**Kick-off: standing mirror jewellery cabinet**

Our bedroom customers have no wall they may drill and little floor to spare. They want a full-length dressing mirror that stands by itself and keeps jewellery behind the glass. We plan 20,000 a year.

**Size and mass**
- At rest it fits a floor space of 400 x 400 mm and is no taller than 1,700 mm.
- It weighs at most 10 kg empty, so that one person can move it.
- The visible glass is at least 900 mm high, half the height of a tall adult, and 190 mm wide.

**Use**
- The user aims the mirror by hand through at least 12 degrees, with no more than 15 N at its top edge. It stays where it is set, with the door open or shut.
- The door opens at least 100 degrees with a pull of no more than 15 N. When it is shut, the front shows nothing but a mirror in its frame.
- It holds at least 40 rings, 24 pairs of earrings and 24 chains of up to 450 mm, plus small loose things.
- Contents weigh up to 2 kg in all, with up to 1 kg of loose things in one place. A user pressing an earring home may push with 20 N.
- With the door open at any angle and 2 kg inside, it must not tip on a floor that slopes 5 degrees in any direction.

**Delivery**
- It ships in a carton no longer than 1,250 mm. The buyer finishes it at home with hexagon keys only, and sets nothing by feel.

**Surroundings**
- Dry, heated rooms. White outside.

**Maker**
- A wooden furniture works. It has no line for wrapping parts in foil, and mirrors must come ready cut.

## Design

## What the brief comes down to

Three demands pull against each other. The mirror must move under 15 N, stay put with a heavy door hanging open, and stand on a small base.

A door with 1,000 mm of glass weighs about 3.3 kg, or 33 N. Swung out to 90 degrees, its centre is about 0.19 m ahead of the tilt axis: 33 x 0.19 = 6.3 N m trying to right the cabinet. With contents I estimate about 9.7 N m. This load governs the tilt hold and the tipping.

## How the mirror is aimed

| Option | At the brief's limits | Verdict |
|---|---|---|
| Cabinet on a rear strut | From 5 to 17 degrees of lean, the top of a strut 1,200 mm up moves back 1,200 x (sin 17 - sin 5) = 246 mm, and its foot more | Needs stooping and dragging |
| Fixed cabinet, mirror tilting on its front | 1,000 x sin 12 = 208 mm of swing, on a frame that must also open | A second frame and more depth |
| Whole cabinet on pivots between two uprights | One level axis, moved by a hand at the top edge | Chosen |

The box is 300 x 1,090 x 68 mm and the mirror frame is its door. The axis is 1,013 mm above the floor and 30 mm above the box's middle, so the shut cabinet tends to hang upright. A 25 mm round bar at 490 mm meets the lower back and sets the resting lean: asin(46.5 / 523) = 5.1 degrees. A second bar at 198 mm helps to keep the uprights apart and square.

## Holding the aim with the door open

| Option | Top-edge force | Verdict |
|---|---|---|
| Friction strong enough for the open door | (9.7 + 2.6) / 0.515 = 24 N | Over 15 N |
| Light friction, plus pegs for the open door | (2.7 + 2.6) / 0.515 = 10 N | Chosen |

Each pivot has a cork ring, 40 x 28 x 2 mm, between wall and upright. Five disc springs press it with 142 N. At a friction of 0.5 and a mean radius of 17 mm the two rings give 2.4 N m; rubbing at the bushes brings this to about 2.7. The shut cabinet with 2 kg spread through it needs 2.6 N m at 15 degrees, so friction only just holds it. With 1 kg of that in the bottom tray it needs about 3.7 N m, and the pegs must hold it then too.

For the open door, two 6 mm steel pegs go into the side walls at 5, 10 or 15 degrees past rest and lie on the uprights' front edges. Each bears 9.7 / 2 / 0.12 = 40 N. When not in use they are kept in the uprights' rear edges.

The buyer must not have to set the springs. The pivot bolt therefore clamps a 5 mm spacer hard on the end of a 30 mm sleeve nut. This makes an axle of fixed length, and the depth of the bush's seat in the wall sets the squeeze at 1.5 mm.

## A door with a plain front

Three hinges stand at the left edge. A recess 90 x 12 x 7 mm behind the right edge takes the fingers, so the front needs no knob.

A common 3 kg cupboard catch would need 30 N at 0.91 m, or 27 N m. The stand resists about 92 N x 0.18 m = 17 N m, so that catch would pull it over. I use a 4 N magnet. The lean also helps to keep the door shut: at 15 degrees of tilt the pull is 3.8 N for the magnet and 5.7 N for the door's weight.

The mirror is 226 x 1,016 x 2 mm, lapped 6 mm by the frame with 1 mm of room at each edge.

## Where the jewellery goes

- **Rings:** seven velvet-covered foam rolls at the top of the box, 20 mm wide at 19 mm pitch, so that they press together.
- **Chains:** 27 hooks on three rails. The door's two rails are 260 mm apart, so a doubled 450 mm chain clears the rail below.
- **Earrings:** six bars on the door, each with 12 slits and 11 holes.
- **Loose things:** four shelves and the box's floor, each with a lip. The door's hooks pass the lips with 4.6 mm to spare.

## Materials and processes at 20,000 a year

This volume pays for drilling jigs, router programs and steel-rule dies.

| Pieces | Material | Process | What it asks of the shape |
|---|---|---|---|
| Feet | MDF 18 | Routed from sheet, drilled, painted | Open outline, straight bores |
| Base plates | Steel flat 45 x 3 | Cut, rounded, drilled, painted | One pattern for both sides |
| Uprights | MDF 18 | Sawn, jig-drilled, painted | One pattern for both sides |
| Side walls, top, bottom | MDF 12 | Sawn, routed, painted; walls also drilled | Grooves 6 deep from the inner face; the walls' stop slot 7 deep from the outer |
| Door frame | MDF 15 | Mitred, rebated, drilled, painted; stiles also routed | Two dowels in each mitre |
| Back, mirror backing | MDF 3 | Sawn; back also drilled and painted | Room in the grooves |
| Shelves, divider, lips | MDF 6 | Sawn, painted; lips also rounded | Plain lengths |
| Hook rails, battens, earring bars | MDF 9 | Sawn, drilled, painted; bars also routed | Even pitches |
| Bars | Pine rod 25 | Cut, bored, painted | Equal lengths |
| Hooks | Steel wire 2 | Bent, nickel plated | One bend |
| Linings; cork rings | Velvet; cork | Die-cut | Flat outlines |
| Ring rolls; their covers | Foam; velvet | Cut from profile; drawn over a former | Open at the back |

Bought: mirror, hinges, catch, bolts, sleeve nuts, spacers, bushes, springs, washers, pegs, stop pins, dowels, screws and framer's points.

## What the factory builds and what the buyer does

1. Press a bush into each side wall and glue on its cork ring. Screw the catch to the right wall. Line the back and fit its hook rail.
2. Glue back, top, bottom, shelves, divider and lips into one wall, then close with the other. Fit tray linings, rolls and axles.
3. Join the door frame. Bed mirror and backing, pin them with points and line them. Screw on battens, hook rails and strike, and glue on the earring bars and hooks. Hang the door.
4. Dowel, glue and screw each foot to its upright. Screw a base plate under the foot and glue a stop pin into the upright.
5. The buyer slips one leg onto its axle, with the stop pin in the side wall's slot, tightens its pivot bolt through the spacer, screws on the two bars and fits the other leg in the same way. Every socket takes a 4 mm key; a second key holds the sleeve nut. Last, the pegs are pushed into the uprights by hand.

## Check against the brief

| Target | Verdict |
|---|---|
| Floor space 400 x 400 | Met: 396 x 396 over the base plates |
| Height 1,700 | Met: 1,530 |
| Mass 10 kg | Met: about 9.4 kg (MDF 8.8 litres x 0.75 = 6.6, mirror 1.15, base plates 0.83, the rest under 1) |
| Visible glass 900 x 190 | Met: 1,004 x 214 |
| Aim 12 degrees | Met: 15 |
| Top edge 15 N | To be tested: about 8 N empty, 10 N with 2 kg, 12 N with half of that in the bottom tray |
| Stays where set | Missed between pegs: with the door open it holds only at rest, on the stop bar, and at 5, 10 and 15 degrees, pegs in. Shut, it should hold anywhere to 15 if the contents are spread, which is to be tested, but not with 1 kg in the bottom tray. A slotted stay with a hand knob must replace the pegs and lock the box at any angle against 9.7 N m |
| Door opens 100 degrees | Met: 130 at rest, about 115 at full tilt |
| Door pull 15 N | To be tested: 5.3 N at rest, 9.5 N at 15 degrees, about 13 N with all 2 kg on the door |
| Plain front | Missed by a little: the knuckles of the three hinges show 5 mm past the left edge. Only concealed hinges would hide them: may they show? |
| White outside | Missed in small parts: outer boards, bars and base plates are painted white, but the six bolt heads, the stop pins' ends, the hinges, the pegs and the back's two screws have a metal finish. These must be bought or painted white, unless they may stay metal |
| Dry rooms, no foil line, mirrors ready cut | Met: painted MDF suits dry rooms and needs no foil, and the mirror is bought at 226 x 1,016 |
| 40 rings | Met: six gaps of 276 mm, about 66 rings at 25 mm each |
| 24 pairs, 24 chains | Met: 138 places for single earrings, 27 hooks |
| 1 kg in one place | Met: 10 N mid-shelf gives 690 / 192 = 3.6 MPa, about a seventh of what MDF bears |
| 20 N on an earring | Missed by the stand: with no hand behind the open door, 20 x 1.32 = 26 N m topples it, as it resists under 17. The mass limit leaves too little weight to cure this, so the bars must lift off to be filled in the hand, unless we may count on a hand behind the door. The bar itself is to be tested: about 9 MPa, where MDF bears some 25, but the push also pries at its glued ends |
| 5 degree slope | Missed, see below |
| Carton 1,250 | Met: longest piece 1,090 |
| Hexagon keys, nothing to set | Met |

**Slope.** On a slope to the left the door runs on to 130 degrees. With all 2 kg on the door, the MDF feet alone would then tip at about 2.5 degrees. So a steel plate, 396 x 45 x 3 mm, lies under each foot and spreads the base to 396 x 396 mm. Door and contents weigh 5.3 kg and hang 255 mm left of the middle. This puts the centre of the whole 5.3 x 255 / 11.4 = 119 mm to the left and, with everything on the earring bars, 875 mm up. The plates bear out to 197 mm, so the limit is atan((197 - 119) / 875) = 5.1 degrees. To the front it is about 7. Tipping pries each plate about the foot's outer edge, and its two front screws take three quarters of the pull: 112 x 28 / 8 x 0.75 / 2 = 147 N each.

On estimated masses, 5.1 is too close to 5 to count as met, even for a door at rest. Its free swing to 130 degrees can also topple the stand, so the cabinet must not be released without a door stay. Stopping the door at 100 degrees would raise the limit to the left to about 7. The mass limit leaves about 0.6 kg for the door and tilt stays together.

**Other trade-offs**
- There is no door stay. Past 90 degrees the door falls open until its frame meets the upright. A stay must brake it in the second half of its swing and stop it just past 100 degrees, tested on the slope. It must not drag at the start, where the pull may already be 13 N.
- A 6 mm steel pin in each upright runs in a slot in the side wall and ends the tilt at 17 degrees, which leaves room to fit the pegs at 15. Without the pins the box would swing on to 170 degrees, where its top meets the stop bar. A push of about 13 N against them lifts the toes; each pin then bears 13 x 0.515 / 2 / 0.048 = 70 N.
- Bringing the mirror upright takes under 3 N, because its weight helps.
- A push of 92 x 0.21 / 1.53 = 12.6 N at the top edge lifts the toes of the empty stand; without the base plates 10 N would. At 1.9 times the assumed cork friction, tilting would do that, so the friction must be measured first. The feet must stand 15 N there, and they miss it. The 0.6 kg left under the mass limit would bring only 14.1 N, even with all of it at the toes and none in the stays. So weight must also move from the cabinet to the toes, and how is still to be worked out.

The model that follows does not yet have the door stay, the tilt stay or the added weight at the toes. Without them the cabinet can fall or swing into someone, so all three hold up its release. The model also still has hinges that show, earring bars that do not lift off and outer metal parts that are not white; these hold up its release too, unless the answers to the questions above allow them.

design.py (build123d, millimetres) builds the pieces and their assembly, and ends with product, the parts list, where each made piece names the folder of its shop programs. Its other words: bodies: what moves as one, the first standing still; joins: how the copies of a body hold; joints: a tree, each at 0 in the pose drawn; holds_by: the pair that keeps a setting, or hand, or load; loose: taken away before the rest moves; flexible: thin and springy; stops: copies that meet at the end of a range; order: each copy with the way it comes from, and how far; show: about six seconds of the product at work; carries: the load of its use; yearly: how many are made in a year; spec: the ratings, loads, sizes and flows of such a product. Part 1 of 2:

FILE: design.py
"""Standing mirror jewellery cabinet: a shallow box with a mirror door, tilting between two uprights."""
from math import asin, cos, degrees, radians, sin

from build123d import *


EDGE_R = 1  # eased edges of the boards
PLAY = 0.3  # room for glue in grooves and housings

# Stand
LEG_T = 18  # foot and upright
FOOT_L = 334
FOOT_H = 112
TOE_H = 35
ARCH_L = 188
ARCH_H = 33
UPRIGHT_W = 52
UPRIGHT_L = 921
BAR_D = 25
BAR_Z = 198  # heights above the floor
STOP_Z = 490
PIVOT_Z = 1013
BOLT_HOLE = 7
BAR_PILOT, BAR_PILOT_DEPTH = 4, 38
FOOT_SCREW_Y = (-17, 17)  # two pan-head screws from under the arch
FOOT_GRIP = 35  # wood between screw head and crown
FOOT_BORE, FOOT_HOLE = 8.5, 4.5  # flat-bottomed counterbore and through hole
FOOT_PILOT, FOOT_PILOT_DEPTH = 2.8, 38
FOOT_DOWEL_Y, FOOT_DOWEL_L, FOOT_DOWEL_DEPTH = (-6, 6), 40, 21  # two glued dowels between the screws
BASE, PLATE_W, PLATE_T, PLATE_R = 396, 45, 3, 6  # steel plates under the feet spread the base to 396 both ways
PLATE_SCREW_Y, PLATE_SINK, PLATE_SCREW_IN, PLATE_PILOT_DEPTH = (-145, -115, 115, 145), 6.8, 0.4, 18  # heads clear of the floor

# Box: sizes run from its middle, y towards the back and z up
WIDTH = 300
HEIGHT = 1090
DEPTH = 68
PIVOT_UP = 30
WALL = 12
HOUSING = 6  # depth of rebates and grooves
BACK_T, BACK_INSET = 3, 5
LINING_T = 1

# Door
FRAME_W = 43
FRAME_T = 15
FRAME_LIP = 5
GLASS_T, GLASS_LAP, GLASS_ROOM = 2, 6, 1
DOWEL_D, DOWEL_L, DOWEL_DEPTH = 6, 25, 13.5
DOWEL_AT = (18, 27)  # on each mitre, from the outer edge
POINT_Z = range(-475, 476, 190)  # framer's points, shot flat along the backing into the stiles
POINT_L, POINT_W, POINT_T, POINT_IN = 15, 4, 0.4, 7
GRIP_Z, GRIP_L, GRIP_W, GRIP_DEPTH, GRIP_R = -70, 90, 12, 7, 6  # finger recess behind the free edge

# Cranked hinge
HINGE_Z = (-425, 0, 425)
HINGE_L = 45
KNUCKLES, KNUCKLE_D, HINGE_PIN = 5, 5, 2.6
LEAF_T, LEAF_W, LEAF_R, LEAF_CRANK, LEAF_HOLE = 1.2, 14, 3, 12.5, 2.8
HINGE_SHUT, HINGE_RECESS = 2.6, 1  # over both leaves, and how far they are let into the door
LEAF_SCREW = 8  # from the board's edge
WALL_SCREW_Z, DOOR_SCREW_Z = (-15, 0, 15), (-15, 15)

# Wood screws
SMALL_SCREW, SMALL_PILOT = 2.5, 1.7
SCREW, SCREW_PILOT, SCREW_HOLE, SCREW_SINK = 3, 2, 3.2, 6
FITTING_SINK, SCREW_PROUD = 5.4, 0.3  # the strike's countersinks, and the head's height over them
WALL_PILOT_DEPTH, FRAME_PILOT_DEPTH = 10, 12

# Magnetic catch
CATCH_Z = 0
CATCH_L, CATCH_W, CATCH_H, CATCH_EAR, CATCH_BLOCK = 32, 12, 13, 3, 15
CATCH_Y, CATCH_SCREW = 7, 7.5  # the housing's middle and its screws, behind the poles
MAGNET = (11, 11, 9)
CATCH_HOLES, STRIKE_HOLES = (-12, 12), (-10.5, 10.5)
STRIKE_L, STRIKE_W, STRIKE_T, STRIKE_HOLE = 30, 12, 1.2, 3.4

# Fittings
SHELF_T, SHELF_D, FIRST_SHELF, SHELF_PITCH, SHELVES = 6, 32, 145, 105, 4  # the lips stand clear behind the door's hooks
LIP_H = 30
ROLL, ROLL_R, ROLL_PITCH, ROLLS = 20, 6, 19, 7  # foam rolls in velvet, pressed together to grip rings
STRIP_T, STRIP_L = 9, 266  # hook rails, battens and earring bars
RAIL_H = 32
BOX_RAIL_Z, DOOR_RAIL_Z = 350, (120, -140)  # a 450 mm necklace hangs free of the rail below
BOX_RAIL_SCREW_X, BOX_RAIL_PILOT_DEPTH = (-91, 91), 7
HOOKS, HOOK_PITCH, HOOK_STAGGER = 9, 26, 6
HOOK_D, HOOK_IN, HOOK_OUT, HOOK_UP, HOOK_R, HOOK_HOLE = 2, 7, 8, 8, 3, 2.1
BATTEN_W, RACK_Z = 18, 335
EAR_BARS, EAR_PITCH, EAR_H = 6, 58, 20
EAR_WEB_T, EAR_WEB_H = 4, 12  # the thin upper part that the posts pass through
SLITS, SLIT_PITCH, SLIT_W, SLIT_DEPTH, STUD_Y = 12, 18, 1.5, 6, 4

# Connector bolts and screws
BOLT_D, HEAD_D, HEAD_H, KEY = 6, 14.5, 2, 4
BOLT_SHANK, PIVOT_BOLT_L, PIVOT_THREAD_L, BAR_SCREW_L, BAR_THREAD_L = 5.3, 20, 18, 50, 38

# Pivot: the bolt clamps a spacer on the end of a sleeve nut, a smooth axle that stays with the upright; the box turns on it in a bush.
# Disc springs press a cork ring on each upright with 142 N. The two brake with 2.7 N m: 8 N at the top edge tilts the box.
AXLE_D, AXLE_L, AXLE_HEAD, AXLE_THREAD_L, AXLE_HOLE = 8, 30, 17, 27, 8.2
SPACER_L, SPACER_BORE = 5, 6.2  # keeps the sleeve nut's thread off the bolt's plain shank
WASHER_D, WASHER_BORE, WASHER_T = 40, 28, 2
BUSH_D, BUSH_L, BUSH_FLANGE, BUSH_T, BUSH_HOLE, SEAT_D = 10, 10, 15, 1, 9.9, 18
THRUST_D, THRUST_BORE, THRUST_T = 16, 8.4, 1.6  # ISO 7089 M8
DISCS, DISC_D, DISC_BORE, DISC_T, DISC_FREE, DISC_FITTED = 5, 16, 8.2, 0.4, 0.9, 0.6  # DIN 2093 C, stacked alternately

# Tilt pegs: pushed into the side walls from outside, they lie on the uprights' front edges and bear the loaded box with its door open.
# The box lifts off them when it is tilted further. While it rests on the stop bar they are kept in the uprights' rear edges.
PEG_TILTS, PEG_Y = (5, 10, 15), 14  # degrees past the resting lean; the uprights cover the holes
PEG_D, PEG_L, PEG_IN, PEG_COLLAR, PEG_COLLAR_T, PEG_HOLE = 6, 20, 9.5, 8, 1.5, 6.1
KEEP_Z, KEEP_DEPTH = 850, 11.5

# Tilt stop: a pin in each upright runs in a straight slot in the side wall's outer face, wide enough for the pin's arc.
TILT, STOP_R = 17, 48  # degrees past the resting lean, and the pin's distance below the pivot
STOP_PIN_L, STOP_SLOT_W, STOP_SLOT_DEPTH, STOP_SLACK = 26, 8, 7, 2  # the slot begins 2 degrees before the resting lean

# Sizes that follow
LEAN = degrees(asin((DEPTH + BAR_D) / 2 / (PIVOT_Z - STOP_Z)))  # the box's back rests on the stop bar
BAR_L = WIDTH + 2 * WASHER_T
LEG_X = (BAR_L + LEG_T) / 2
PLATE_X = (BASE - PLATE_W) / 2
DOOR_GAP = HINGE_SHUT - HINGE_RECESS
SEAT_DEPTH = LEG_T + WASHER_T + WALL + BUSH_T + THRUST_T + DISCS * DISC_FITTED - AXLE_L - SPACER_L  # sets the springs' squeeze
PEG_LEANS = [radians(LEAN + tilt) for tilt in PEG_TILTS]
PEG_Z = [PIVOT_UP - ((UPRIGHT_W + PEG_D) / 2 + PEG_Y * cos(lean)) / sin(lean) for lean in PEG_LEANS]
STOP_MID, STOP_HALF = radians(LEAN + (TILT - STOP_SLACK) / 2), radians((TILT + STOP_SLACK) / 2)  # the middle and half the span of the pin's arc
STOP_SLOT_R = STOP_R * cos(STOP_HALF)  # from the pivot to the slot's middle
INNER_W, INNER_H = WIDTH - 2 * WALL, HEIGHT - 2 * WALL
END_L = INNER_W + 2 * HOUSING
SHELF_L = END_L - 1
BACK_W, BACK_H = END_L - 1, INNER_H + 2 * HOUSING - 1
GROOVE_W = BACK_T + LINING_T + PLAY
GROOVE_Y = DEPTH / 2 - BACK_INSET - GROOVE_W / 2
LINING_Y = DEPTH / 2 - BACK_INSET - BACK_T - LINING_T
SHELF_Z = [FIRST_SHELF - (INNER_H + SHELF_T) / 2 + k * SHELF_PITCH for k in range(SHELVES)]
FLOOR_Z = [-INNER_H / 2, *[z + SHELF_T / 2 for z in SHELF_Z]]
LIP_Z = [(LIP_H - INNER_H) / 2, *[z - SHELF_T + LIP_H / 2 for z in SHELF_Z]]
LIP_SLOT_Z = [LIP_Z[0] - SHELF_T, *LIP_Z]  # the lowest housing runs out into the corner rebate
DIVIDER_Z = INNER_H / 2 - ROLLS * ROLL_PITCH - SHELF_T / 2
HOUSING_END = LINING_Y - SHELF_D  # y of the centre of a housing's round end
LIP_Y = HOUSING_END - SHELF_T / 2
REBATE_W, REBATE_DEPTH = GLASS_LAP + GLASS_ROOM, FRAME_T - FRAME_LIP
GLASS_W, GLASS_H = WIDTH - 2 * (FRAME_W - GLASS_LAP), HEIGHT - 2 * (FRAME_W - GLASS_LAP)
STRIP_X = (STRIP_L - BATTEN_W) / 2  # screws of the door's hook rails and battens
BATTEN_L = (EAR_BARS - 1) * EAR_PITCH + EAR_H
BATTEN_SCREWS = (-(EAR_BARS / 2 - 1) * EAR_PITCH, (EAR_BARS / 2 - 1) * EAR_PITCH)
HOOK_AT = [((k - (HOOKS - 1) / 2) * HOOK_PITCH, HOOK_STAGGER * (-1) ** k) for k in range(HOOKS)]
SLIT_X = [(k - (SLITS - 1) / 2) * SLIT_PITCH for k in range(SLITS)]
STUD_X = [x + SLIT_PITCH / 2 for x in SLIT_X[:-1]]
STRIKE_IN = WALL + CATCH_H / 2  # from the door's free edge
LEFT, RIGHT = -1, 1

# Pilot holes of the boards, as (along, across) on the face that is machined
HINGE_WALL_PILOTS = [(z + dz, DEPTH / 2 - LEAF_SCREW) for z in HINGE_Z for dz in WALL_SCREW_Z]
CATCH_PILOTS = [(CATCH_Z + dz, -DEPTH / 2 - DOOR_GAP + STRIKE_T + CATCH_SCREW) for dz in CATCH_HOLES]
HINGE_DOOR_PILOTS = [(z + dz, LEAF_SCREW) for z in HINGE_Z for dz in DOOR_SCREW_Z]
STRIKE_PILOTS = [(-CATCH_Z + dz, STRIKE_IN) for dz in STRIKE_HOLES]
STRIP_SCREW_Z = sorted([*DOOR_RAIL_Z, *[RACK_Z + dz for dz in BATTEN_SCREWS]])
STRIP_PILOTS = {hand: [(-hand * z, WIDTH / 2 - STRIP_X) for z in STRIP_SCREW_Z] for hand in (LEFT, RIGHT)}
WALL_PILOTS = {LEFT: {SMALL_PILOT: HINGE_WALL_PILOTS}, RIGHT: {SCREW_PILOT: CATCH_PILOTS}}
PEG_HOLES = {hand: [(z, hand * PEG_Y) for z in PEG_Z] for hand in (LEFT, RIGHT)}
STILE_PILOTS = {LEFT: {SCREW_PILOT: STRIP_PILOTS[LEFT], SMALL_PILOT: HINGE_DOOR_PILOTS},
                RIGHT: {SCREW_PILOT: STRIP_PILOTS[RIGHT] + STRIKE_PILOTS}}

UNDER = (Align.CENTER, Align.CENTER, Align.MAX)
ABOVE = (Align.CENTER, Align.CENTER, Align.MIN)
BEHIND = (Align.CENTER, Align.MIN, Align.CENTER)


def dowel_planes(length):
    """The mouths of the dowel holes in a frame strip's two mitres, facing out of the wood."""
    return [Plane((end * (length / 2 - at), at, -FRAME_T / 2), z_dir=(end, 1, 0)) for end in (-1, 1) for at in DOWEL_AT]


def board(length, width, thickness):
    """A strip along x with eased edges, its upper face on z = 0."""
    with BuildPart() as strip:
        Box(length, width, thickness, align=UNDER)
        fillet(strip.edges().filter_by(Axis.X), EDGE_R)
    return strip.part


def sheet(length, width, thickness):
    """A plain sawn or cut piece, its upper face on z = 0."""
    with BuildPart() as piece:
        Box(length, width, thickness, align=UNDER)
    return piece.part


def ring(d, bore, thickness):
    """A flat washer standing on z = 0."""
    with BuildPart() as washer:
        Cylinder(d / 2, thickness, align=ABOVE)
        Hole(bore / 2)
    return washer.part


# Stand

def make_foot():
    with BuildPart() as foot:
        with BuildSketch():
            with BuildLine():
                Polyline((ARCH_L / 2, PLATE_T), (FOOT_L / 2, PLATE_T), (FOOT_L / 2, TOE_H), (UPRIGHT_W / 2, FOOT_H),
                         (-UPRIGHT_W / 2, FOOT_H), (-FOOT_L / 2, TOE_H), (-FOOT_L / 2, PLATE_T), (-ARCH_L / 2, PLATE_T))
                ThreePointArc((-ARCH_L / 2, PLATE_T), (0, ARCH_H), (ARCH_L / 2, PLATE_T))
            make_face()
        extrude(amount=-LEG_T)
        rims = foot.edges().filter_by(Plane.XY)
        fillet(rims - rims.group_by(Axis.Y)[-1], EDGE_R)
        with Locations(*[Plane((y, 0, -LEG_T / 2), z_dir=(0, -1, 0)) for y in FOOT_SCREW_Y]):
            CounterBoreHole(FOOT_HOLE / 2, FOOT_BORE / 2, FOOT_H - FOOT_GRIP)
        with Locations(*[Plane((y, PLATE_T, -LEG_T / 2), z_dir=(0, -1, 0)) for y in PLATE_SCREW_Y]):
            Hole(SCREW_PILOT / 2, PLATE_PILOT_DEPTH)
        with Locations(*[Plane((y, FOOT_H, -LEG_T / 2), z_dir=(0, 1, 0)) for y in FOOT_DOWEL_Y]):
            Hole(DOWEL_D / 2, FOOT_DOWEL_DEPTH)
    return foot.part


def make_base_plate():  # underside up, its outer edge towards y
    with BuildPart() as plate:
        with BuildSketch():
            RectangleRounded(BASE, PLATE_W, PLATE_R)
        extrude(amount=-PLATE_T)
        fillet(plate.edges().filter_by(Plane.XY), EDGE_R)
        with Locations(*[(y, LEG_X - PLATE_X) for y in PLATE_SCREW_Y]):
            CounterSinkHole(SCREW_HOLE / 2, PLATE_SINK / 2, counter_sink_angle=90)
    return plate.part


def make_upright():
    with BuildPart() as upright:
        with Locations((UPRIGHT_L / 2, 0)):
            add(board(UPRIGHT_L, UPRIGHT_W, LEG_T))
        with Locations(*[(z - FOOT_H, 0) for z in (BAR_Z, STOP_Z)]):
            Hole(BOLT_HOLE / 2)
        with Locations((PIVOT_Z - FOOT_H, 0)):
            Hole(AXLE_HOLE / 2)
        with Locations((PIVOT_Z - STOP_R - FOOT_H, 0)):
            Hole(PEG_D / 2)
        with Locations(*[Plane((0, y, -LEG_T / 2), z_dir=(-1, 0, 0)) for y in FOOT_SCREW_Y]):
            Hole(FOOT_PILOT / 2, FOOT_PILOT_DEPTH)
        with Locations(*[Plane((0, y, -LEG_T / 2), z_dir=(-1, 0, 0)) for y in FOOT_DOWEL_Y]):
            Hole(DOWEL_D / 2, FOOT_DOWEL_DEPTH)
        with Locations(Plane((KEEP_Z - FOOT_H, UPRIGHT_W / 2, -LEG_T / 2), z_dir=(0, 1, 0))):
            Hole(PEG_HOLE / 2, KEEP_DEPTH)
    return upright.part


def make_bar():
    with BuildPart() as bar:
        Cylinder(BAR_D / 2, BAR_L, rotation=(0, 90, 0))
        with Locations(*[Plane((end * BAR_L / 2, 0, 0), z_dir=(end, 0, 0)) for end in (LEFT, RIGHT)]):
            Hole(BAR_PILOT / 2, BAR_PILOT_DEPTH)
    return bar.part


def make_friction_washer():
    return ring(WASHER_D, WASHER_BORE, WASHER_T)


# Box

def side_wall(hand):
    with BuildPart() as side:
        add(board(HEIGHT, DEPTH, WALL))
        with BuildSketch():  # corner rebates, the back's groove, and housings for shelves and lips
            with Locations(((HEIGHT - WALL) / 2, 0), (-(HEIGHT - WALL) / 2, 0)):
                Rectangle(WALL, DEPTH)
            with Locations((0, hand * GROOVE_Y)):
                Rectangle(HEIGHT, GROOVE_W)
            for z in (*SHELF_Z, DIVIDER_Z):
                with Locations((z, hand * (GROOVE_Y + HOUSING_END) / 2)):
                    Rectangle(SHELF_T + PLAY, GROOVE_Y - HOUSING_END)
                with Locations((z, hand * HOUSING_END)):
                    Circle((SHELF_T + PLAY) / 2)
            with Locations(*[(z, hand * LIP_Y) for z in LIP_SLOT_Z]):
                SlotOverall(LIP_H + PLAY, SHELF_T + PLAY)
        extrude(amount=-HOUSING, mode=Mode.SUBTRACT)
        with Locations((PIVOT_UP, 0)):
            CounterBoreHole(BUSH_HOLE / 2, SEAT_D / 2, SEAT_DEPTH)
        with BuildSketch(Plane.XY.offset(-WALL)):  # the stop pin's slot, from the outer face
            with Locations((PIVOT_UP - STOP_SLOT_R * cos(STOP_MID), hand * STOP_SLOT_R * sin(STOP_MID))):
                SlotOverall(2 * STOP_R * sin(STOP_HALF) + PEG_D, STOP_SLOT_W, rotation=hand * (90 - degrees(STOP_MID)))
        extrude(amount=STOP_SLOT_DEPTH, mode=Mode.SUBTRACT)
        with Locations(*PEG_HOLES[hand]):
            Hole(PEG_HOLE / 2)
        for d, places in WALL_PILOTS[hand].items():
            with Locations(*places):
                Hole(d / 2, WALL_PILOT_DEPTH)
    return side.part


def make_hinge_side():
    return side_wall(LEFT)


def make_catch_side():
    return side_wall(RIGHT)


def make_end_wall():
    with BuildPart() as end:
        add(board(END_L, DEPTH, WALL))
        with Locations((0, GROOVE_Y)):  # the back's groove
            Box(END_L, GROOVE_W, HOUSING, align=UNDER, mode=Mode.SUBTRACT)
    return end.part


def make_back_panel():
    with BuildPart() as back:
        Box(BACK_H, BACK_W, BACK_T, align=UNDER)
        with Locations(*[(BOX_RAIL_Z, x) for x in BOX_RAIL_SCREW_X]):
            CounterSinkHole(SCREW_HOLE / 2, SCREW_SINK / 2, counter_sink_angle=90)
    return back.part


def make_box_lining():
    with BuildPart() as lining:
        Box(BACK_H, BACK_W, LINING_T, align=UNDER)
        with Locations(*[(BOX_RAIL_Z, x) for x in BOX_RAIL_SCREW_X]):
            Hole(SCREW_HOLE / 2)
    return lining.part


def make_shelf():
    return sheet(SHELF_L, SHELF_D, SHELF_T)


def make_shelf_lip():
    with BuildPart() as lip:
        with BuildSketch(Plane.YZ):
            SlotOverall(LIP_H, SHELF_T)
        extrude(amount=SHELF_L / 2, both=True)
    return lip.part


def make_tray_lining():
    return sheet(INNER_W, SHELF_D, LINING_T)


def make_ring_roll():
    with BuildPart() as roll:
        with BuildSketch(Plane.YZ):
            RectangleRounded(ROLL - 2 * LINING_T, ROLL - 2 * LINING_T, ROLL_R - LINING_T)
        extrude(amount=INNER_W / 2, both=True)
    return roll.part


def make_roll_cover():  # its edges lie deep between the rolls
    with BuildPart() as cover:
        with BuildSketch(Plane.YZ):
            RectangleRounded(ROLL, ROLL, ROLL_R)
            with Locations((0, -ROLL / 2)):
                Rectangle(ROLL, 2 * ROLL_R, mode=Mode.SUBTRACT)
        extrude(amount=INNER_W / 2, both=True)
        add(make_ring_roll(), mode=Mode.SUBTRACT)
    return cover.part


def hook_rail():
    with BuildPart() as rail:
        add(board(STRIP_L, RAIL_H, STRIP_T))
        with Locations(*HOOK_AT):
            Hole(HOOK_HOLE / 2, HOOK_IN)
    return rail.part


def make_box_hook_rail():
    with BuildPart() as rail:
        add(hook_rail())
        with Locations(*[Plane((x, 0, -STRIP_T), z_dir=(0, 0, -1)) for x in BOX_RAIL_SCREW_X]):
            Hole(SCREW_PILOT / 2, BOX_RAIL_PILOT_DEPTH)
    return rail.part

def make_hook():
    with BuildPart() as hook:
        with BuildLine(Plane.YZ):
            FilletPolyline((0, -HOOK_IN), (0, HOOK_OUT), (HOOK_UP, HOOK_OUT), radius=HOOK_R)
        with BuildSketch(Plane.XY.offset(-HOOK_IN)):
            Circle(HOOK_D / 2)
        sweep()
    return hook.part


# Door

def frame_strip(length):
    """A mitred strip, rear face up, its outer edge on y = 0."""
    with BuildPart() as strip:
        with Locations((0, FRAME_W / 2)):
            add(board(length, FRAME_W, FRAME_T))
        with BuildSketch():
            Trapezoid(length, FRAME_W, 45, align=(Align.CENTER, Align.MIN))
        extrude(amount=-FRAME_T, mode=Mode.INTERSECT)
        with Locations((0, FRAME_W)):  # rebate for the glass
            Box(length, 2 * REBATE_W, REBATE_DEPTH, align=UNDER, mode=Mode.SUBTRACT)
        with Locations(*dowel_planes(length)):
            Hole(DOWEL_D / 2, DOWEL_DEPTH)
    return strip.part


def stile(hand):
    with BuildPart() as strip:
        add(frame_strip(HEIGHT))
        for d, places in STILE_PILOTS[hand].items():
            with Locations(*places):
                Hole(d / 2, FRAME_PILOT_DEPTH)
    return strip.part


def make_hinge_stile():
    with BuildPart() as strip:
        add(stile(LEFT))
        with BuildSketch():  # recesses for the hinge leaves
            with Locations(*[(z, 0) for z in HINGE_Z]):
                RectangleRounded(HINGE_L + PLAY, 2 * (LEAF_W + PLAY), LEAF_R)
        extrude(amount=-HINGE_RECESS, mode=Mode.SUBTRACT)
    return strip.part


def make_catch_stile():
    with BuildPart() as strip:
        add(stile(RIGHT))
        with BuildSketch():  # finger recess
            with Locations((-GRIP_Z, 0)):
                RectangleRounded(GRIP_L, 2 * GRIP_W, GRIP_R)
        extrude(amount=-GRIP_DEPTH, mode=Mode.SUBTRACT)
    return strip.part


def make_door_rail():
    return frame_strip(WIDTH)


def make_mirror_backing():
    return sheet(GLASS_H, GLASS_W, BACK_T)


def make_door_lining():
    return sheet(GLASS_H, GLASS_W, LINING_T)


def make_door_hook_rail():
    with BuildPart() as rail:
        add(hook_rail())
        with Locations((-STRIP_X, 0), (STRIP_X, 0)):
            CounterSinkHole(SCREW_HOLE / 2, SCREW_SINK / 2, counter_sink_angle=90)
    return rail.part


def make_batten():
    with BuildPart() as batten:
        add(board(BATTEN_L, BATTEN_W, STRIP_T))
        with Locations(*[(x, 0) for x in BATTEN_SCREWS]):
            CounterSinkHole(SCREW_HOLE / 2, SCREW_SINK / 2, counter_sink_angle=90)
    return batten.part


def make_earring_bar():  # rear face up
    with BuildPart() as bar:
        with BuildSketch():
            Rectangle(STRIP_L, EAR_H)
            with Locations(*[(x, EAR_H / 2) for x in SLIT_X]):
                SlotOverall(2 * SLIT_DEPTH, SLIT_W, rotation=90, mode=Mode.SUBTRACT)
        extrude(amount=-STRIP_T)
        with Locations((0, EAR_H / 2)):  # room for the earrings' backs
            Box(STRIP_L, 2 * EAR_WEB_H, STRIP_T - EAR_WEB_T, align=UNDER, mode=Mode.SUBTRACT)
        with Locations(*[(x, STUD_Y) for x in STUD_X]):
            Hole(SLIT_W / 2)
    return bar.part


# Bought parts

def make_mirror():
    return sheet(GLASS_H, GLASS_W, GLASS_T)

def hinge_leaf(side, knuckles):
    """A leaf beside the pin's axis z: side 1 lies on the wall's edge, side -1 on the door."""
    pitch = HINGE_L / KNUCKLES
    reach = KNUCKLE_D / 2 + (WALL + LEAF_T if side > 0 else LEAF_W)
    with BuildPart() as leaf:
        with Locations((0, side * (HINGE_SHUT - LEAF_T) / 2)):
            Box(reach, LEAF_T, HINGE_L, align=(Align.MIN, Align.CENTER, Align.CENTER))
        Cylinder(KNUCKLE_D / 2 + 0.1, HINGE_L, mode=Mode.SUBTRACT)
        for k in knuckles:
            z, length = (k - (KNUCKLES - 1) / 2) * pitch, pitch - 0.2 * (k % 2)
            with Locations((0, 0, z)):
                Cylinder(KNUCKLE_D / 2, length)
            with Locations((KNUCKLE_D / 2, side * (HINGE_SHUT - LEAF_T) / 2, z)):
                Box(1, LEAF_T, length)
        Hole(HINGE_PIN / 2 + (0.03 if side < 0 else 0))
    return leaf.part


def make_wall_leaf():
    corner = KNUCKLE_D / 2 + WALL
    with BuildPart() as leaf:
        add(hinge_leaf(1, range(0, KNUCKLES, 2)))
        with Locations((corner, HINGE_SHUT / 2)):  # cranked round the wall's edge
            Box(LEAF_T, LEAF_CRANK, HINGE_L, align=(Align.MIN, Align.MIN, Align.CENTER))
        fillet(leaf.edges().filter_by(Axis.Z).group_by(Axis.X)[-1].sort_by(Axis.Y)[0], LEAF_T)
        with Locations(*[Plane((corner + LEAF_T, HINGE_SHUT / 2 + LEAF_SCREW, z), z_dir=(1, 0, 0)) for z in WALL_SCREW_Z]):
            CounterSinkHole(LEAF_HOLE / 2, SMALL_SCREW, LEAF_T, counter_sink_angle=90)
    return leaf.part


def make_door_leaf():
    with BuildPart() as leaf:
        add(hinge_leaf(-1, range(1, KNUCKLES, 2)))
        fillet(leaf.edges().filter_by(Axis.Y).group_by(Axis.X)[-1], LEAF_R)
        with Locations(*[Plane((KNUCKLE_D / 2 + LEAF_SCREW, LEAF_T - HINGE_SHUT / 2, z), z_dir=(0, 1, 0)) for z in DOOR_SCREW_Z]):
            CounterSinkHole(LEAF_HOLE / 2, SMALL_SCREW, LEAF_T, counter_sink_angle=90)
    return leaf.part


def make_hinge_pin():  # driven into the wall leaf; the knurl under its head is left plain
    with BuildPart() as pin:
        Cylinder(HINGE_PIN / 2, HINGE_L + 1, align=UNDER)
        Cylinder(KNUCKLE_D / 2 - 0.5, 1, align=ABOVE)
        fillet(pin.edges().sort_by(Axis.Z)[-1], 0.8)
    return pin.part


def make_catch_housing():
    with BuildPart() as housing:
        with Locations((0, CATCH_Y)):
            Box(CATCH_L, CATCH_W, CATCH_EAR, align=ABOVE)
            fillet(housing.edges().filter_by(Axis.Z), 3)
            Box(CATCH_BLOCK, CATCH_W, CATCH_H, align=ABOVE)
        with BuildSketch():
            with Locations(*[(x, CATCH_Y) for x in CATCH_HOLES]):
                SlotOverall(6, 3.5, rotation=90)
        extrude(amount=CATCH_EAR, mode=Mode.SUBTRACT)
        with Locations((0, 0, CATCH_H / 2)):
            Box(*MAGNET, align=BEHIND, mode=Mode.SUBTRACT)
    return housing.part


def make_catch_magnet():
    with BuildPart() as magnet:
        with Locations((0, 0, CATCH_H / 2)):
            Box(*MAGNET, align=BEHIND)
            Box(MAGNET[0], 2, 6, align=BEHIND, mode=Mode.SUBTRACT)  # the ferrite lies back between its poles
    return magnet.part


def make_strike_plate():
    with BuildPart() as strike:
        with BuildSketch():
            RectangleRounded(STRIKE_L, STRIKE_W, 2)
        extrude(amount=-STRIKE_T)
        with Locations(*[(x, 0) for x in STRIKE_HOLES]):
            CounterSinkHole(STRIKE_HOLE / 2, FITTING_SINK / 2, counter_sink_angle=90)
    return strike.part


def socket_bolt(length, thread, point):
    """A connector bolt or screw with a flat head and a hexagon socket."""
    with BuildPart() as bolt:
        Cylinder(HEAD_D / 2, HEAD_H, align=ABOVE)
        chamfer(bolt.edges().sort_by(Axis.Z)[-1], 0.9, 1.6)
        Cylinder(BOLT_SHANK / 2, length - thread, align=UNDER)
        with Locations((0, 0, -length)):
            Cylinder(BOLT_D / 2, thread, align=ABOVE)
        chamfer(bolt.edges().sort_by(Axis.Z)[0], point)
        with BuildSketch(Plane.XY.offset(HEAD_H)):
            RegularPolygon(KEY / 2, 6, major_radius=False)
        extrude(amount=-2.6, mode=Mode.SUBTRACT)
    return bolt.part


def make_pivot_bolt():  # M6 x 1
    return socket_bolt(PIVOT_BOLT_L, PIVOT_THREAD_L, 0.6)


def make_bar_screw():
    return socket_bolt(BAR_SCREW_L, BAR_THREAD_L, 1.2)


def make_sleeve_nut():  # M6 x 1
    with BuildPart() as nut:
        Cylinder(AXLE_HEAD / 2, HEAD_H, align=ABOVE)
        fillet(nut.edges().sort_by(Axis.Z)[-1], 1.2)
        Cylinder(AXLE_D / 2, AXLE_L, align=UNDER)
        chamfer(nut.edges().sort_by(Axis.Z)[0], 0.3)
        with Locations((0, 0, -AXLE_L)):
            Cylinder(BOLT_D / 2, AXLE_THREAD_L, align=ABOVE, mode=Mode.SUBTRACT)
        with BuildSketch(Plane.XY.offset(HEAD_H)):
            RegularPolygon(KEY / 2, 6, major_radius=False)
        extrude(amount=-4, mode=Mode.SUBTRACT)
    return nut.part


def make_pivot_spacer():
    with BuildPart() as spacer:
        Cylinder(AXLE_D / 2, SPACER_L, align=ABOVE)
        chamfer(spacer.edges().filter_by(GeomType.CIRCLE), 0.3)
        Hole(SPACER_BORE / 2)
    return spacer.part


def make_pivot_bush():
    with BuildPart() as bush:
        Cylinder(BUSH_D / 2, BUSH_L - BUSH_T, align=UNDER)
        chamfer(bush.edges().sort_by(Axis.Z)[0], 0.5)
        Cylinder(BUSH_FLANGE / 2, BUSH_T, align=ABOVE)
        Hole(AXLE_D / 2 + 0.03)
    return bush.part


def make_thrust_washer():
    return ring(THRUST_D, THRUST_BORE, THRUST_T)


def make_disc_spring():  # unloaded, about its middle
    rim = DISC_FREE / 2
    return turned((DISC_D / 2, -rim), (DISC_D / 2, DISC_T - rim), (DISC_BORE / 2, rim), (DISC_BORE / 2, rim - DISC_T))


def make_stop_pin():
    with BuildPart() as pin:
        Cylinder(PEG_D / 2, STOP_PIN_L, align=UNDER)
        chamfer(pin.edges().filter_by(GeomType.CIRCLE), 0.6)
    return pin.part


def make_tilt_peg():
    with BuildPart() as peg:
        with Locations((0, 0, -PEG_IN)):
            Cylinder(PEG_D / 2, PEG_L, align=ABOVE)
        chamfer(peg.edges().filter_by(GeomType.CIRCLE), 0.6)
        Cylinder(PEG_COLLAR / 2, PEG_COLLAR_T, align=ABOVE)
    return peg.part


def wood_dowel(length):  # its glue flutes are left off
    with BuildPart() as dowel:
        Cylinder(DOWEL_D / 2, length)
        chamfer(dowel.edges().filter_by(GeomType.CIRCLE), 1)
    return dowel.part


def turned(*outline):
    """A fastener from its half outline of (radius, z)."""
    with BuildPart() as fastener:
        with BuildSketch(Plane.XZ):
            Polygon(*outline, align=None)
        revolve(axis=Axis.Z)
    return fastener.part


def wood_screw(d, length):
    with BuildPart() as screw:
        add(turned((0, 0), (0, -length), (d / 2, 1.2 * d - length), (d / 2, -d / 2), (d, 0)))
        for angle in (0, 90):  # cross recess
            Box(d, d / 5, 0.7 * d, rotation=(0, 0, angle), mode=Mode.SUBTRACT)
    return screw.part


def make_catch_screw():
    return turned((0, 2.4), (0, -9.5), (1.45, -7.2), (1.45, 0), (2.75, 0), (2.75, 1.4), (1.8, 2.4))


def make_foot_screw():
    return turned((0, 3.5), (0, -70), (2.1, -66.6), (2.1, 0), (4, 0), (4, 2), (2.6, 3.5))


def make_frame_point():
    with BuildPart() as point:
        with BuildSketch(Plane.XZ):
            Polygon((0, -POINT_L), (POINT_W / 2, POINT_W - POINT_L), (POINT_W / 2, 0), (-POINT_W / 2, 0), (-POINT_W / 2, POINT_W - POINT_L), align=None)
        extrude(amount=POINT_T / 2, both=True)
    return point.part


# Places

def facing(origin, z_dir, x_dir=None):
    return Location(Plane(origin, x_dir=x_dir, z_dir=z_dir))


SIDES = (LEFT, RIGHT)
UP = (0, 0, 1)
BOX = Pos(0, 0, PIVOT_Z) * Rot(-LEAN, 0, 0) * Pos(0, 0, -PIVOT_UP)
BACK = BOX * facing((0, LINING_Y, 0), (0, -1, 0), (1, 0, 0))  # on the lining: y up, z into the box
DOOR = BOX * facing((0, -DEPTH / 2 - DOOR_GAP, 0), (0, 1, 0), (-1, 0, 0))  # on the door's rear: y up, z into the box
UPRIGHTLY = Rot(0, 0, 90)
WALL_AT = {s: BOX * facing((s * INNER_W / 2, 0, 0), (-s, 0, 0), UP) for s in SIDES}
SEAT_AT = {s: WALL_AT[s] * Pos(PIVOT_UP, 0, -SEAT_DEPTH) for s in SIDES}
SPRINGS_AT = {s: SEAT_AT[s] * Pos(0, 0, BUSH_T + THRUST_T) for s in SIDES}
KEPT_PEG_AT = {s: facing((s * LEG_X, UPRIGHT_W / 2, KEEP_Z), (0, 1, 0)) for s in SIDES}
STILE_AT = {s: DOOR * Pos(-s * WIDTH / 2, 0) * Rot(0, 0, -s * 90) for s in SIDES}
RAIL_AT = [DOOR * Rot(0, 0, angle) * Pos(0, -HEIGHT / 2) for angle in (0, 180)]
HINGE_AT = [BOX * Pos(-(WIDTH + KNUCKLE_D) / 2, -(DEPTH + HINGE_SHUT) / 2, z) for z in HINGE_Z]
HOOK_RAIL_AT = [BACK * Pos(0, BOX_RAIL_Z, STRIP_T), *[DOOR * Pos(0, z, STRIP_T) for z in DOOR_RAIL_Z]]
ROLL_AT = [BACK * Pos(0, INNER_H / 2 - (k + 0.5) * ROLL_PITCH, ROLL / 2 - LINING_T) for k in range(ROLLS)]
BACK_AT = BOX * facing((0, DEPTH / 2 - BACK_INSET, 0), (0, 1, 0), UP)
LINED_Z = GLASS_T + BACK_T + LINING_T - REBATE_DEPTH  # the door lining's face

if __name__ == "__main__":
    foot, upright, bar, end_wall, door_rail = make_foot(), make_upright(), make_bar(), make_end_wall(), make_door_rail()
    shelf, lip, roll, hook, batten = make_shelf(), make_shelf_lip(), make_ring_roll(), make_hook(), make_batten()
    door_hook_rail, earring_bar, point = make_door_hook_rail(), make_earring_bar(), make_frame_point()
    tray_lining, roll_cover, dowel, foot_dowel = make_tray_lining(), make_roll_cover(), wood_dowel(DOWEL_L), wood_dowel(FOOT_DOWEL_L)
    wall_leaf, door_leaf, hinge_pin = make_wall_leaf(), make_door_leaf(), make_hinge_pin()
    sleeve_nut, bush, washer, peg = make_sleeve_nut(), make_pivot_bush(), make_friction_washer(), make_tilt_peg()
    thrust_washer, disc, spacer = make_thrust_washer(), make_disc_spring(), make_pivot_spacer()
    pivot_bolt, bar_screw, catch_screw = make_pivot_bolt(), make_bar_screw(), make_catch_screw()
    foot_screw, small_screw = make_foot_screw(), wood_screw(SMALL_SCREW, 10)
    strip_screw, strike_screw, short_screw = wood_screw(SCREW, 20), wood_screw(SCREW, 12), wood_screw(SCREW, 10)
    base_plate, stop_pin = make_base_plate(), make_stop_pin()
    outer_x = LEG_X + LEG_T / 2
    point_x = GLASS_W / 2 + GLASS_ROOM + POINT_IN - POINT_L
    catch_at = WALL_AT[RIGHT] * Pos(CATCH_Z, -DEPTH / 2 - DOOR_GAP + STRIKE_T)

    assembly = Compound(children=[
        *[facing((s * outer_x, 0, 0), (s, 0, 0), (0, s, 0)) * foot for s in SIDES],  # Foot
        *[facing((s * LEG_X - LEG_T / 2, 0, FOOT_H), (-1, 0, 0), UP) * upright for s in SIDES],  # Upright
        *[facing((s * LEG_X, y, FOOT_H - FOOT_GRIP), (0, 0, -1)) * foot_screw for s in SIDES for y in FOOT_SCREW_Y],  # Foot screw
        *[Pos(s * LEG_X, y, FOOT_H) * foot_dowel for s in SIDES for y in FOOT_DOWEL_Y],  # Foot dowel
        *[facing((s * PLATE_X, 0, 0), (0, 0, -1), (0, s, 0)) * base_plate for s in SIDES],  # Base plate
        *[facing((s * LEG_X, y, PLATE_SCREW_IN), (0, 0, -1)) * strip_screw for s in SIDES for y in PLATE_SCREW_Y],  # Plate screw
        *[facing((s * outer_x, 0, PIVOT_Z - STOP_R), (s, 0, 0)) * stop_pin for s in SIDES],  # Stop pin
        Pos(0, 0, BAR_Z) * bar,  # Crossbar-1
        Pos(0, 0, STOP_Z) * bar,  # Stop bar-1
        *[facing((s * outer_x, 0, z), (s, 0, 0)) * bar_screw for s in SIDES for z in (BAR_Z, STOP_Z)],  # Bar screw
        *[facing((s * outer_x, 0, PIVOT_Z), (s, 0, 0)) * pivot_bolt for s in SIDES],  # Pivot bolt
        *[facing((s * outer_x, 0, PIVOT_Z), (-s, 0, 0)) * spacer for s in SIDES],  # Pivot spacer
        *[facing((s * WIDTH / 2, 0, PIVOT_Z), (s, 0, 0)) * washer for s in SIDES],  # Friction washer
        *[SEAT_AT[s] * bush for s in SIDES],  # Pivot bush
        *[SEAT_AT[s] * Pos(0, 0, BUSH_T) * thrust_washer for s in SIDES],  # Thrust washer
        *[SPRINGS_AT[s] * Pos(0, 0, (k + 0.5) * DISC_FITTED) * Rot(180 * k, 0, 0) * disc for s in SIDES for k in range(DISCS)],  # Disc spring
        *[SPRINGS_AT[s] * Pos(0, 0, DISCS * DISC_FITTED) * sleeve_nut for s in SIDES],  # Sleeve nut
        *[KEPT_PEG_AT[s] * peg for s in SIDES],  # Tilt peg
        WALL_AT[LEFT] * make_hinge_side(),  # Hinge side-1
        WALL_AT[RIGHT] * make_catch_side(),  # Catch side-1
        *[BOX * Rot(0, angle, 0) * Pos(0, 0, -INNER_H / 2) * end_wall for angle in (0, 180)],  # End wall
        BACK_AT * make_back_panel(),  # Back panel-1
        BACK * UPRIGHTLY * make_box_lining(),  # Box lining-1
        *[BOX * Pos(0, LINING_Y - SHELF_D / 2, z + SHELF_T / 2) * shelf for z in SHELF_Z],  # Shelf
        BOX * Pos(0, LINING_Y - SHELF_D / 2, DIVIDER_Z + SHELF_T / 2) * shelf,  # Divider-1
        *[BACK * Pos(0, z, LINING_Y - LIP_Y) * lip for z in LIP_Z],  # Shelf lip
        *[BOX * Pos(0, LINING_Y - SHELF_D / 2, z + LINING_T) * tray_lining for z in FLOOR_Z],  # Tray lining
        *[at * roll for at in ROLL_AT],  # Ring roll
        *[at * roll_cover for at in ROLL_AT],  # Roll cover
        HOOK_RAIL_AT[0] * make_box_hook_rail(),  # Box hook rail-1
        *[BACK_AT * Pos(BOX_RAIL_Z, x) * short_screw for x in BOX_RAIL_SCREW_X],  # Rail screw
        *[at * Pos(x, y) * hook for at in HOOK_RAIL_AT for x, y in HOOK_AT],  # Hook
        catch_at * make_catch_housing(),  # Catch housing-1
        catch_at * make_catch_magnet(),  # Catch magnet-1
        *[WALL_AT[RIGHT] * Pos(x, y, CATCH_EAR) * catch_screw for x, y in CATCH_PILOTS],  # Catch screw
        STILE_AT[LEFT] * make_hinge_stile(),  # Hinge stile-1
        STILE_AT[RIGHT] * make_catch_stile(),  # Catch stile-1
        *[at * door_rail for at in RAIL_AT],  # Door rail
        *[at * Location(mouth) * dowel for at in RAIL_AT for mouth in dowel_planes(WIDTH)],  # Dowel
        DOOR * Pos(0, 0, LINED_Z - LINING_T - BACK_T) * UPRIGHTLY * make_mirror(),  # Mirror-1
        DOOR * Pos(0, 0, LINED_Z - LINING_T) * UPRIGHTLY * make_mirror_backing(),  # Mirror backing-1
        DOOR * Pos(0, 0, LINED_Z) * UPRIGHTLY * make_door_lining(),  # Door lining-1
        *[DOOR * facing((-s * point_x, z, LINED_Z - LINING_T + POINT_T / 2), (s, 0, 0), (0, 1, 0)) * point for s in SIDES for z in POINT_Z],  # Frame point
        *[at * door_hook_rail for at in HOOK_RAIL_AT[1:]],  # Door hook rail

        *[DOOR * Pos(-s * STRIP_X, RACK_Z, STRIP_T) * UPRIGHTLY * batten for s in SIDES],  # Batten
        *[DOOR * Pos(0, RACK_Z + (k - (EAR_BARS - 1) / 2) * EAR_PITCH, STRIP_T) * Rot(0, 180, 0) * earring_bar for k in range(EAR_BARS)],  # Earring bar
        *[STILE_AT[s] * Pos(x, y, STRIP_T) * strip_screw for s in SIDES for x, y in STRIP_PILOTS[s]],  # Strip screw
        STILE_AT[RIGHT] * Pos(-CATCH_Z, STRIKE_IN, STRIKE_T) * make_strike_plate(),  # Strike plate-1
        *[STILE_AT[RIGHT] * Pos(x, y, STRIKE_T + SCREW_PROUD) * strike_screw for x, y in STRIKE_PILOTS],  # Strike screw
        *[at * wall_leaf for at in HINGE_AT],  # Wall leaf
        *[at * door_leaf for at in HINGE_AT],  # Door leaf
        *[at * Pos(0, 0, HINGE_L / 2) * hinge_pin for at in HINGE_AT],  # Hinge pin
        *[WALL_AT[LEFT] * Pos(x, y, LEAF_T) * small_screw for x, y in HINGE_WALL_PILOTS],  # Hinge screw
        *[STILE_AT[LEFT] * Pos(x, y, LEAF_T - HINGE_RECESS) * small_screw for x, y in HINGE_DOOR_PILOTS],  # Hinge screw
    ])


def copies(name, last, first=1):
    return [f"{name}-{k}" for k in range(first, last + 1)]


def made(folder, material="MDF", finish="white paint"):
    return {"folder": folder, "material": material, "finish": finish}


def way(x, y, z):
    """A direction of the leaning box, in the product's frame."""
    return list(Vector(x, y, z).normalized().rotate(Axis.X, -LEAN))


def put(names, direction=None, travel=30):
    names = [names] if isinstance(names, str) else names
    return {"put": names, "from": direction, "travel": travel} if direction else {"put": names}


def axle(k, direction):
    """A sleeve nut with its springs and washer threaded on."""
    stack = [*reversed(copies("Disc spring", k * DISCS, (k - 1) * DISCS + 1)), f"Thrust washer-{k}"]
    return {"group": f"axle {k}", "steps": [put(f"Sleeve nut-{k}"), *[put(name, direction, 40) for name in stack]]}


def leg(k):
    """An upright, dowelled, glued and screwed to its foot."""
    below = [0, 0, -1]
    return {"group": f"leg {k}", "steps": [put(f"Upright-{k}"), put(copies("Foot dowel", 2 * k, 2 * k - 1), below),
                                           put(f"Foot-{k}", below), put(copies("Foot screw", 2 * k, 2 * k - 1), below, 150),
                                           put(f"Base plate-{k}", below), put(copies("Plate screw", 4 * k, 4 * k - 3), below),
                                           put(f"Stop pin-{k}", FROM_LEFT)]}


FRONT, REAR = way(0, -1, 0), way(0, 1, 0)
FROM_LEFT, FROM_RIGHT = [-1, 0, 0], [1, 0, 0]
HINGE = {"bought": "cranked cabinet hinge 45 x 1.2, five knuckles, drive-in pin, nickel-plated steel", "material": "mild steel", "finish": "nickel"}
CATCH = {"bought": "light magnetic door catch 32 mm with strike plate, 4 N"}  # the lean keeps the door shut too: 5 N at the grip, 9 N at 15 degrees
SHELVING = [*copies("Shelf", SHELVES), "Divider-1"]
WALLS = ["Hinge side-1", "Catch side-1"]
STILES = ["Hinge stile-1", "Catch stile-1"]
HOOK_RAILS = ["Box hook rail-1", *copies("Door hook rail", 2)]
DOWEL_ENDS = ["Catch stile-1", "Hinge stile-1", "Hinge stile-1", "Catch stile-1"]  # the stile at each rail's end
DOOR_OPEN = 130  # the door meets the upright

product = {
    "name": "Standing mirror jewellery cabinet",
    "yearly": 20000,
    "pieces": {
        "Foot": made("foot"), "Upright": made("upright"),
        "Base plate": made("base_plate", "mild steel S235"),
        "Crossbar": made("bar", "pine"), "Stop bar": made("bar", "pine"),
        "Friction washer": made("friction_washer", "cork", "cork"),
        "Hinge side": made("hinge_side"), "Catch side": made("catch_side"), "End wall": made("end_wall"),
        "Back panel": made("back_panel"), "Box lining": made("box_lining", "fabric", "black fabric"),  # the linings and covers are velvet
        "Shelf": made("shelf", finish="black paint"), "Divider": made("shelf"), "Shelf lip": made("shelf_lip"),
        "Ring roll": made("ring_roll", "foam", "black foam"), "Roll cover": made("roll_cover", "fabric", "black fabric"),
        "Tray lining": made("tray_lining", "fabric", "black fabric"),
        "Box hook rail": made("box_hook_rail"), "Door hook rail": made("door_hook_rail"),
        "Hook": made("hook", "mild steel S235", "nickel"),
        "Hinge stile": made("hinge_stile"), "Catch stile": made("catch_stile"), "Door rail": made("door_rail"),
        "Mirror backing": made("mirror_backing", finish="MDF"), "Door lining": made("door_lining", "fabric", "black fabric"),
        "Batten": made("batten"), "Earring bar": made("earring_bar"),
        "Mirror": {"bought": f"silvered float glass mirror {GLASS_H} x {GLASS_W} x {GLASS_T}, edges ground",
                   "material": "glass", "finish": "silver mirror", "grams": 1150},
        "Wall leaf": {**HINGE, "grams": 14}, "Door leaf": {**HINGE, "grams": 8}, "Hinge pin": {**HINGE, "grams": 2},
        "Catch housing": {**CATCH, "material": "abs", "finish": "white plastic", "grams": 2},
        "Catch magnet": {**CATCH, "material": "ferrite magnet between mild steel poles", "finish": "zinc steel", "grams": 5.5},
        "Strike plate": {**CATCH, "material": "mild steel", "finish": "zinc steel", "grams": 3.2},

        "Pivot bolt": {"bought": "furniture connector bolt M6 x 20, 4 mm hex socket, zinc steel",
                       "material": "zinc steel", "finish": "dark zinc steel", "grams": 5.5,
                       "threads": [{"male": True, "d": BOLT_D, "pitch": 1, "from": [0, 0, -PIVOT_BOLT_L], "to": [0, 0, PIVOT_THREAD_L - PIVOT_BOLT_L]}]},
        "Bar screw": {"bought": "furniture connector screw 6 x 50, wood thread, flat head, 4 mm hex socket",
                      "material": "zinc steel", "finish": "dark zinc steel", "grams": 10,
                      "threads": [{"male": True, "d": BOLT_D, "pitch": -2.7, "from": [0, 0, -BAR_SCREW_L], "to": [0, 0, BAR_THREAD_L - BAR_SCREW_L]}]},
        "Sleeve nut": {"bought": "sleeve nut M6 x 30, flat head 17, hexagon socket 4, steel", "material": "mild steel S235", "finish": "zinc steel", "grams": 10.2,
                       "threads": [{"male": False, "d": BOLT_D, "pitch": 1, "from": [0, 0, -AXLE_L], "to": [0, 0, AXLE_THREAD_L - AXLE_L]}]},
        "Pivot spacer": {"bought": "round spacer M6 x 5, bore 6.2, outside 8, steel", "material": "mild steel", "finish": "zinc steel", "grams": 0.8},
        "Pivot bush": {"bought": "flanged plain bush 8 x 10 x 10, flange 15, plastic", "material": "filled pa6 with solid lubricant",
                       "finish": "dark grey plastic", "grams": 0.55},
        "Disc spring": {"bought": "disc spring DIN 2093 C, 16 x 8.2 x 0.4, 154 N", "material": "spring steel 51CrV4",
                        "finish": "phosphated, dark grey", "grams": 0.47, "flexible": True},
        "Tilt peg": {"bought": "shelf support pin 6 x 20, steel, 20 kg", "material": "mild steel", "finish": "nickel", "grams": 4.7},
        "Stop pin": {"bought": "dowel pin 6 x 26, steel", "material": "mild steel", "finish": "zinc steel", "grams": 5.7},
        "Foot dowel": {"bought": "wood dowel 6 x 40, beech, fluted", "material": "beech", "finish": "beech", "grams": 0.75},
        "Dowel": {"bought": "wood dowel 6 x 25, beech, fluted", "material": "beech", "finish": "beech", "grams": 0.5},
        "Frame point": {"bought": "framer's point, flat nail 15 x 4 x 0.4, steel", "material": "mild steel", "finish": "zinc steel", "grams": 0.2},
        "Plate screw": {"bought": "WOOD 3x20"},
        "Foot screw": {"bought": "TAPPING 4.2x70"}, "Strip screw": {"bought": "WOOD 3x20"}, "Rail screw": {"bought": "WOOD 3x10"},
        "Thrust washer": {"bought": "ISO7089 M8"},
        "Hinge screw": {"bought": "WOOD 2.5x10"}, "Strike screw": {"bought": "WOOD 3x12"}, "Catch screw": {"bought": "TAPPING 2.9x9.5"},
    },
    "bodies": {
        "stand": [*copies("Pivot bolt", 2), *copies("Pivot spacer", 2), *copies("Sleeve nut", 2),
                  *copies("Disc spring", 2 * DISCS), *copies("Thrust washer", 2)],
        "box": [*WALLS, *copies("End wall", 2), "Back panel-1", "Box lining-1", *SHELVING, *copies("Shelf lip", SHELVES + 1),
                *copies("Tray lining", SHELVES + 1), *copies("Ring roll", ROLLS), *copies("Roll cover", ROLLS),
                "Box hook rail-1", *copies("Rail screw", 2), *copies("Hook", HOOKS),
                "Catch housing-1", "Catch magnet-1", *copies("Catch screw", 2), *copies("Wall leaf", 3), *copies("Hinge pin", 3),
                *copies("Hinge screw", 9), *copies("Pivot bush", 2), *copies("Friction washer", 2)],
        "left peg": ["Tilt peg-1"], "right peg": ["Tilt peg-2"],
        "door": [*STILES, *copies("Door rail", 2), *copies("Dowel", 8), "Mirror-1", "Mirror backing-1", "Door lining-1",
                 *copies("Frame point", 2 * len(POINT_Z)), *copies("Door hook rail", 2), *copies("Hook", 3 * HOOKS, HOOKS + 1), *copies("Batten", 2),
                 *copies("Earring bar", EAR_BARS), *copies("Strip screw", 8), "Strike plate-1", *copies("Strike screw", 2),
                 *copies("Door leaf", 3), *copies("Hinge screw", 15, 10)],
    },
    "joins": [
        *[[piece, wall, "glue"] for wall in WALLS for piece in (*copies("End wall", 2), "Back panel-1", *SHELVING, *copies("Shelf lip", SHELVES + 1))],
        *[["Back panel-1", end, "glue"] for end in copies("End wall", 2)],
        *[[lip, floor, "glue"] for lip, floor in zip(copies("Shelf lip", SHELVES + 1, 2), copies("Shelf", SHELVES))],
        *[[piece, "Box lining-1", "glue"] for piece in ("Back panel-1", *copies("Ring roll", ROLLS))],
        *[[cover, roll, "glue"] for cover, roll in zip(copies("Roll cover", ROLLS), copies("Ring roll", ROLLS))],
        *[[lining, floor, "glue"] for lining, floor in zip(copies("Tray lining", SHELVES + 1), ("End wall-1", *copies("Shelf", SHELVES)))],
        *[[washer, wall, "glue"] for washer, wall in zip(copies("Friction washer", 2), WALLS)],
        *[[bush, wall, "press"] for bush, wall in zip(copies("Pivot bush", 2), WALLS)],
        *[[f"Foot-{k}", f"Upright-{k}", "glue"] for k in (1, 2)],
        *[[f"Stop pin-{k}", f"Upright-{k}", "glue"] for k in (1, 2)],
        *[[f"Foot dowel-{k + 1}", f"{board}-{k // 2 + 1}", "glue"] for k in range(4) for board in ("Foot", "Upright")],
        ["Catch magnet-1", "Catch housing-1", "press"],
        *[[f"Hook-{k + 1}", HOOK_RAILS[k // HOOKS], "glue"] for k in range(3 * HOOKS)],
        *[[rail, stile, "glue"] for rail in copies("Door rail", 2) for stile in STILES],
        *[[f"Dowel-{k + 1}", strip, "glue"] for k in range(8) for strip in (f"Door rail-{k // 4 + 1}", DOWEL_ENDS[k // 2])],
        *[["Mirror-1", piece, "glue"] for piece in (*STILES, *copies("Door rail", 2), "Mirror backing-1")],  # elastic mirror adhesive
        ["Door lining-1", "Mirror backing-1", "glue"],
        *[[bar, batten, "glue"] for bar in copies("Earring bar", EAR_BARS) for batten in copies("Batten", 2)],
    ],
    "joints": [
        {"name": "tilt", "type": "hinge", "on": "stand", "moves": "box", "at": [0, 0, PIVOT_Z], "axis": [-1, 0, 0], "range": [0, TILT],
         "holds_by": ["Friction washer-1", "Upright-1"]},  # and the same pair on the right
        {"name": "door", "type": "hinge", "on": "box", "moves": "door", "at": list(HINGE_AT[1].position), "axis": way(0, 0, -1), "range": [0, DOOR_OPEN],
         "holds_by": ["Strike plate-1", "Catch magnet-1"]},
        *[{"name": name, "type": "slide", "on": "stand", "moves": name, "at": list(KEPT_PEG_AT[s].position), "axis": [0, 1, 0], "range": [0, PEG_L],
           "loose": True} for name, s in (("left peg", LEFT), ("right peg", RIGHT))],
    ],
    "stops": [
        {"joint": "tilt", "at": 0, "between": ["Hinge side-1", "Stop bar-1"]},
        {"joint": "tilt", "at": TILT, "between": ["Hinge side-1", "Stop pin-1"]},
        {"joint": "door", "at": 0, "between": ["Strike plate-1", "Catch magnet-1"]},
        {"joint": "door", "at": DOOR_OPEN, "between": ["Hinge stile-1", "Upright-1"]},
    ],
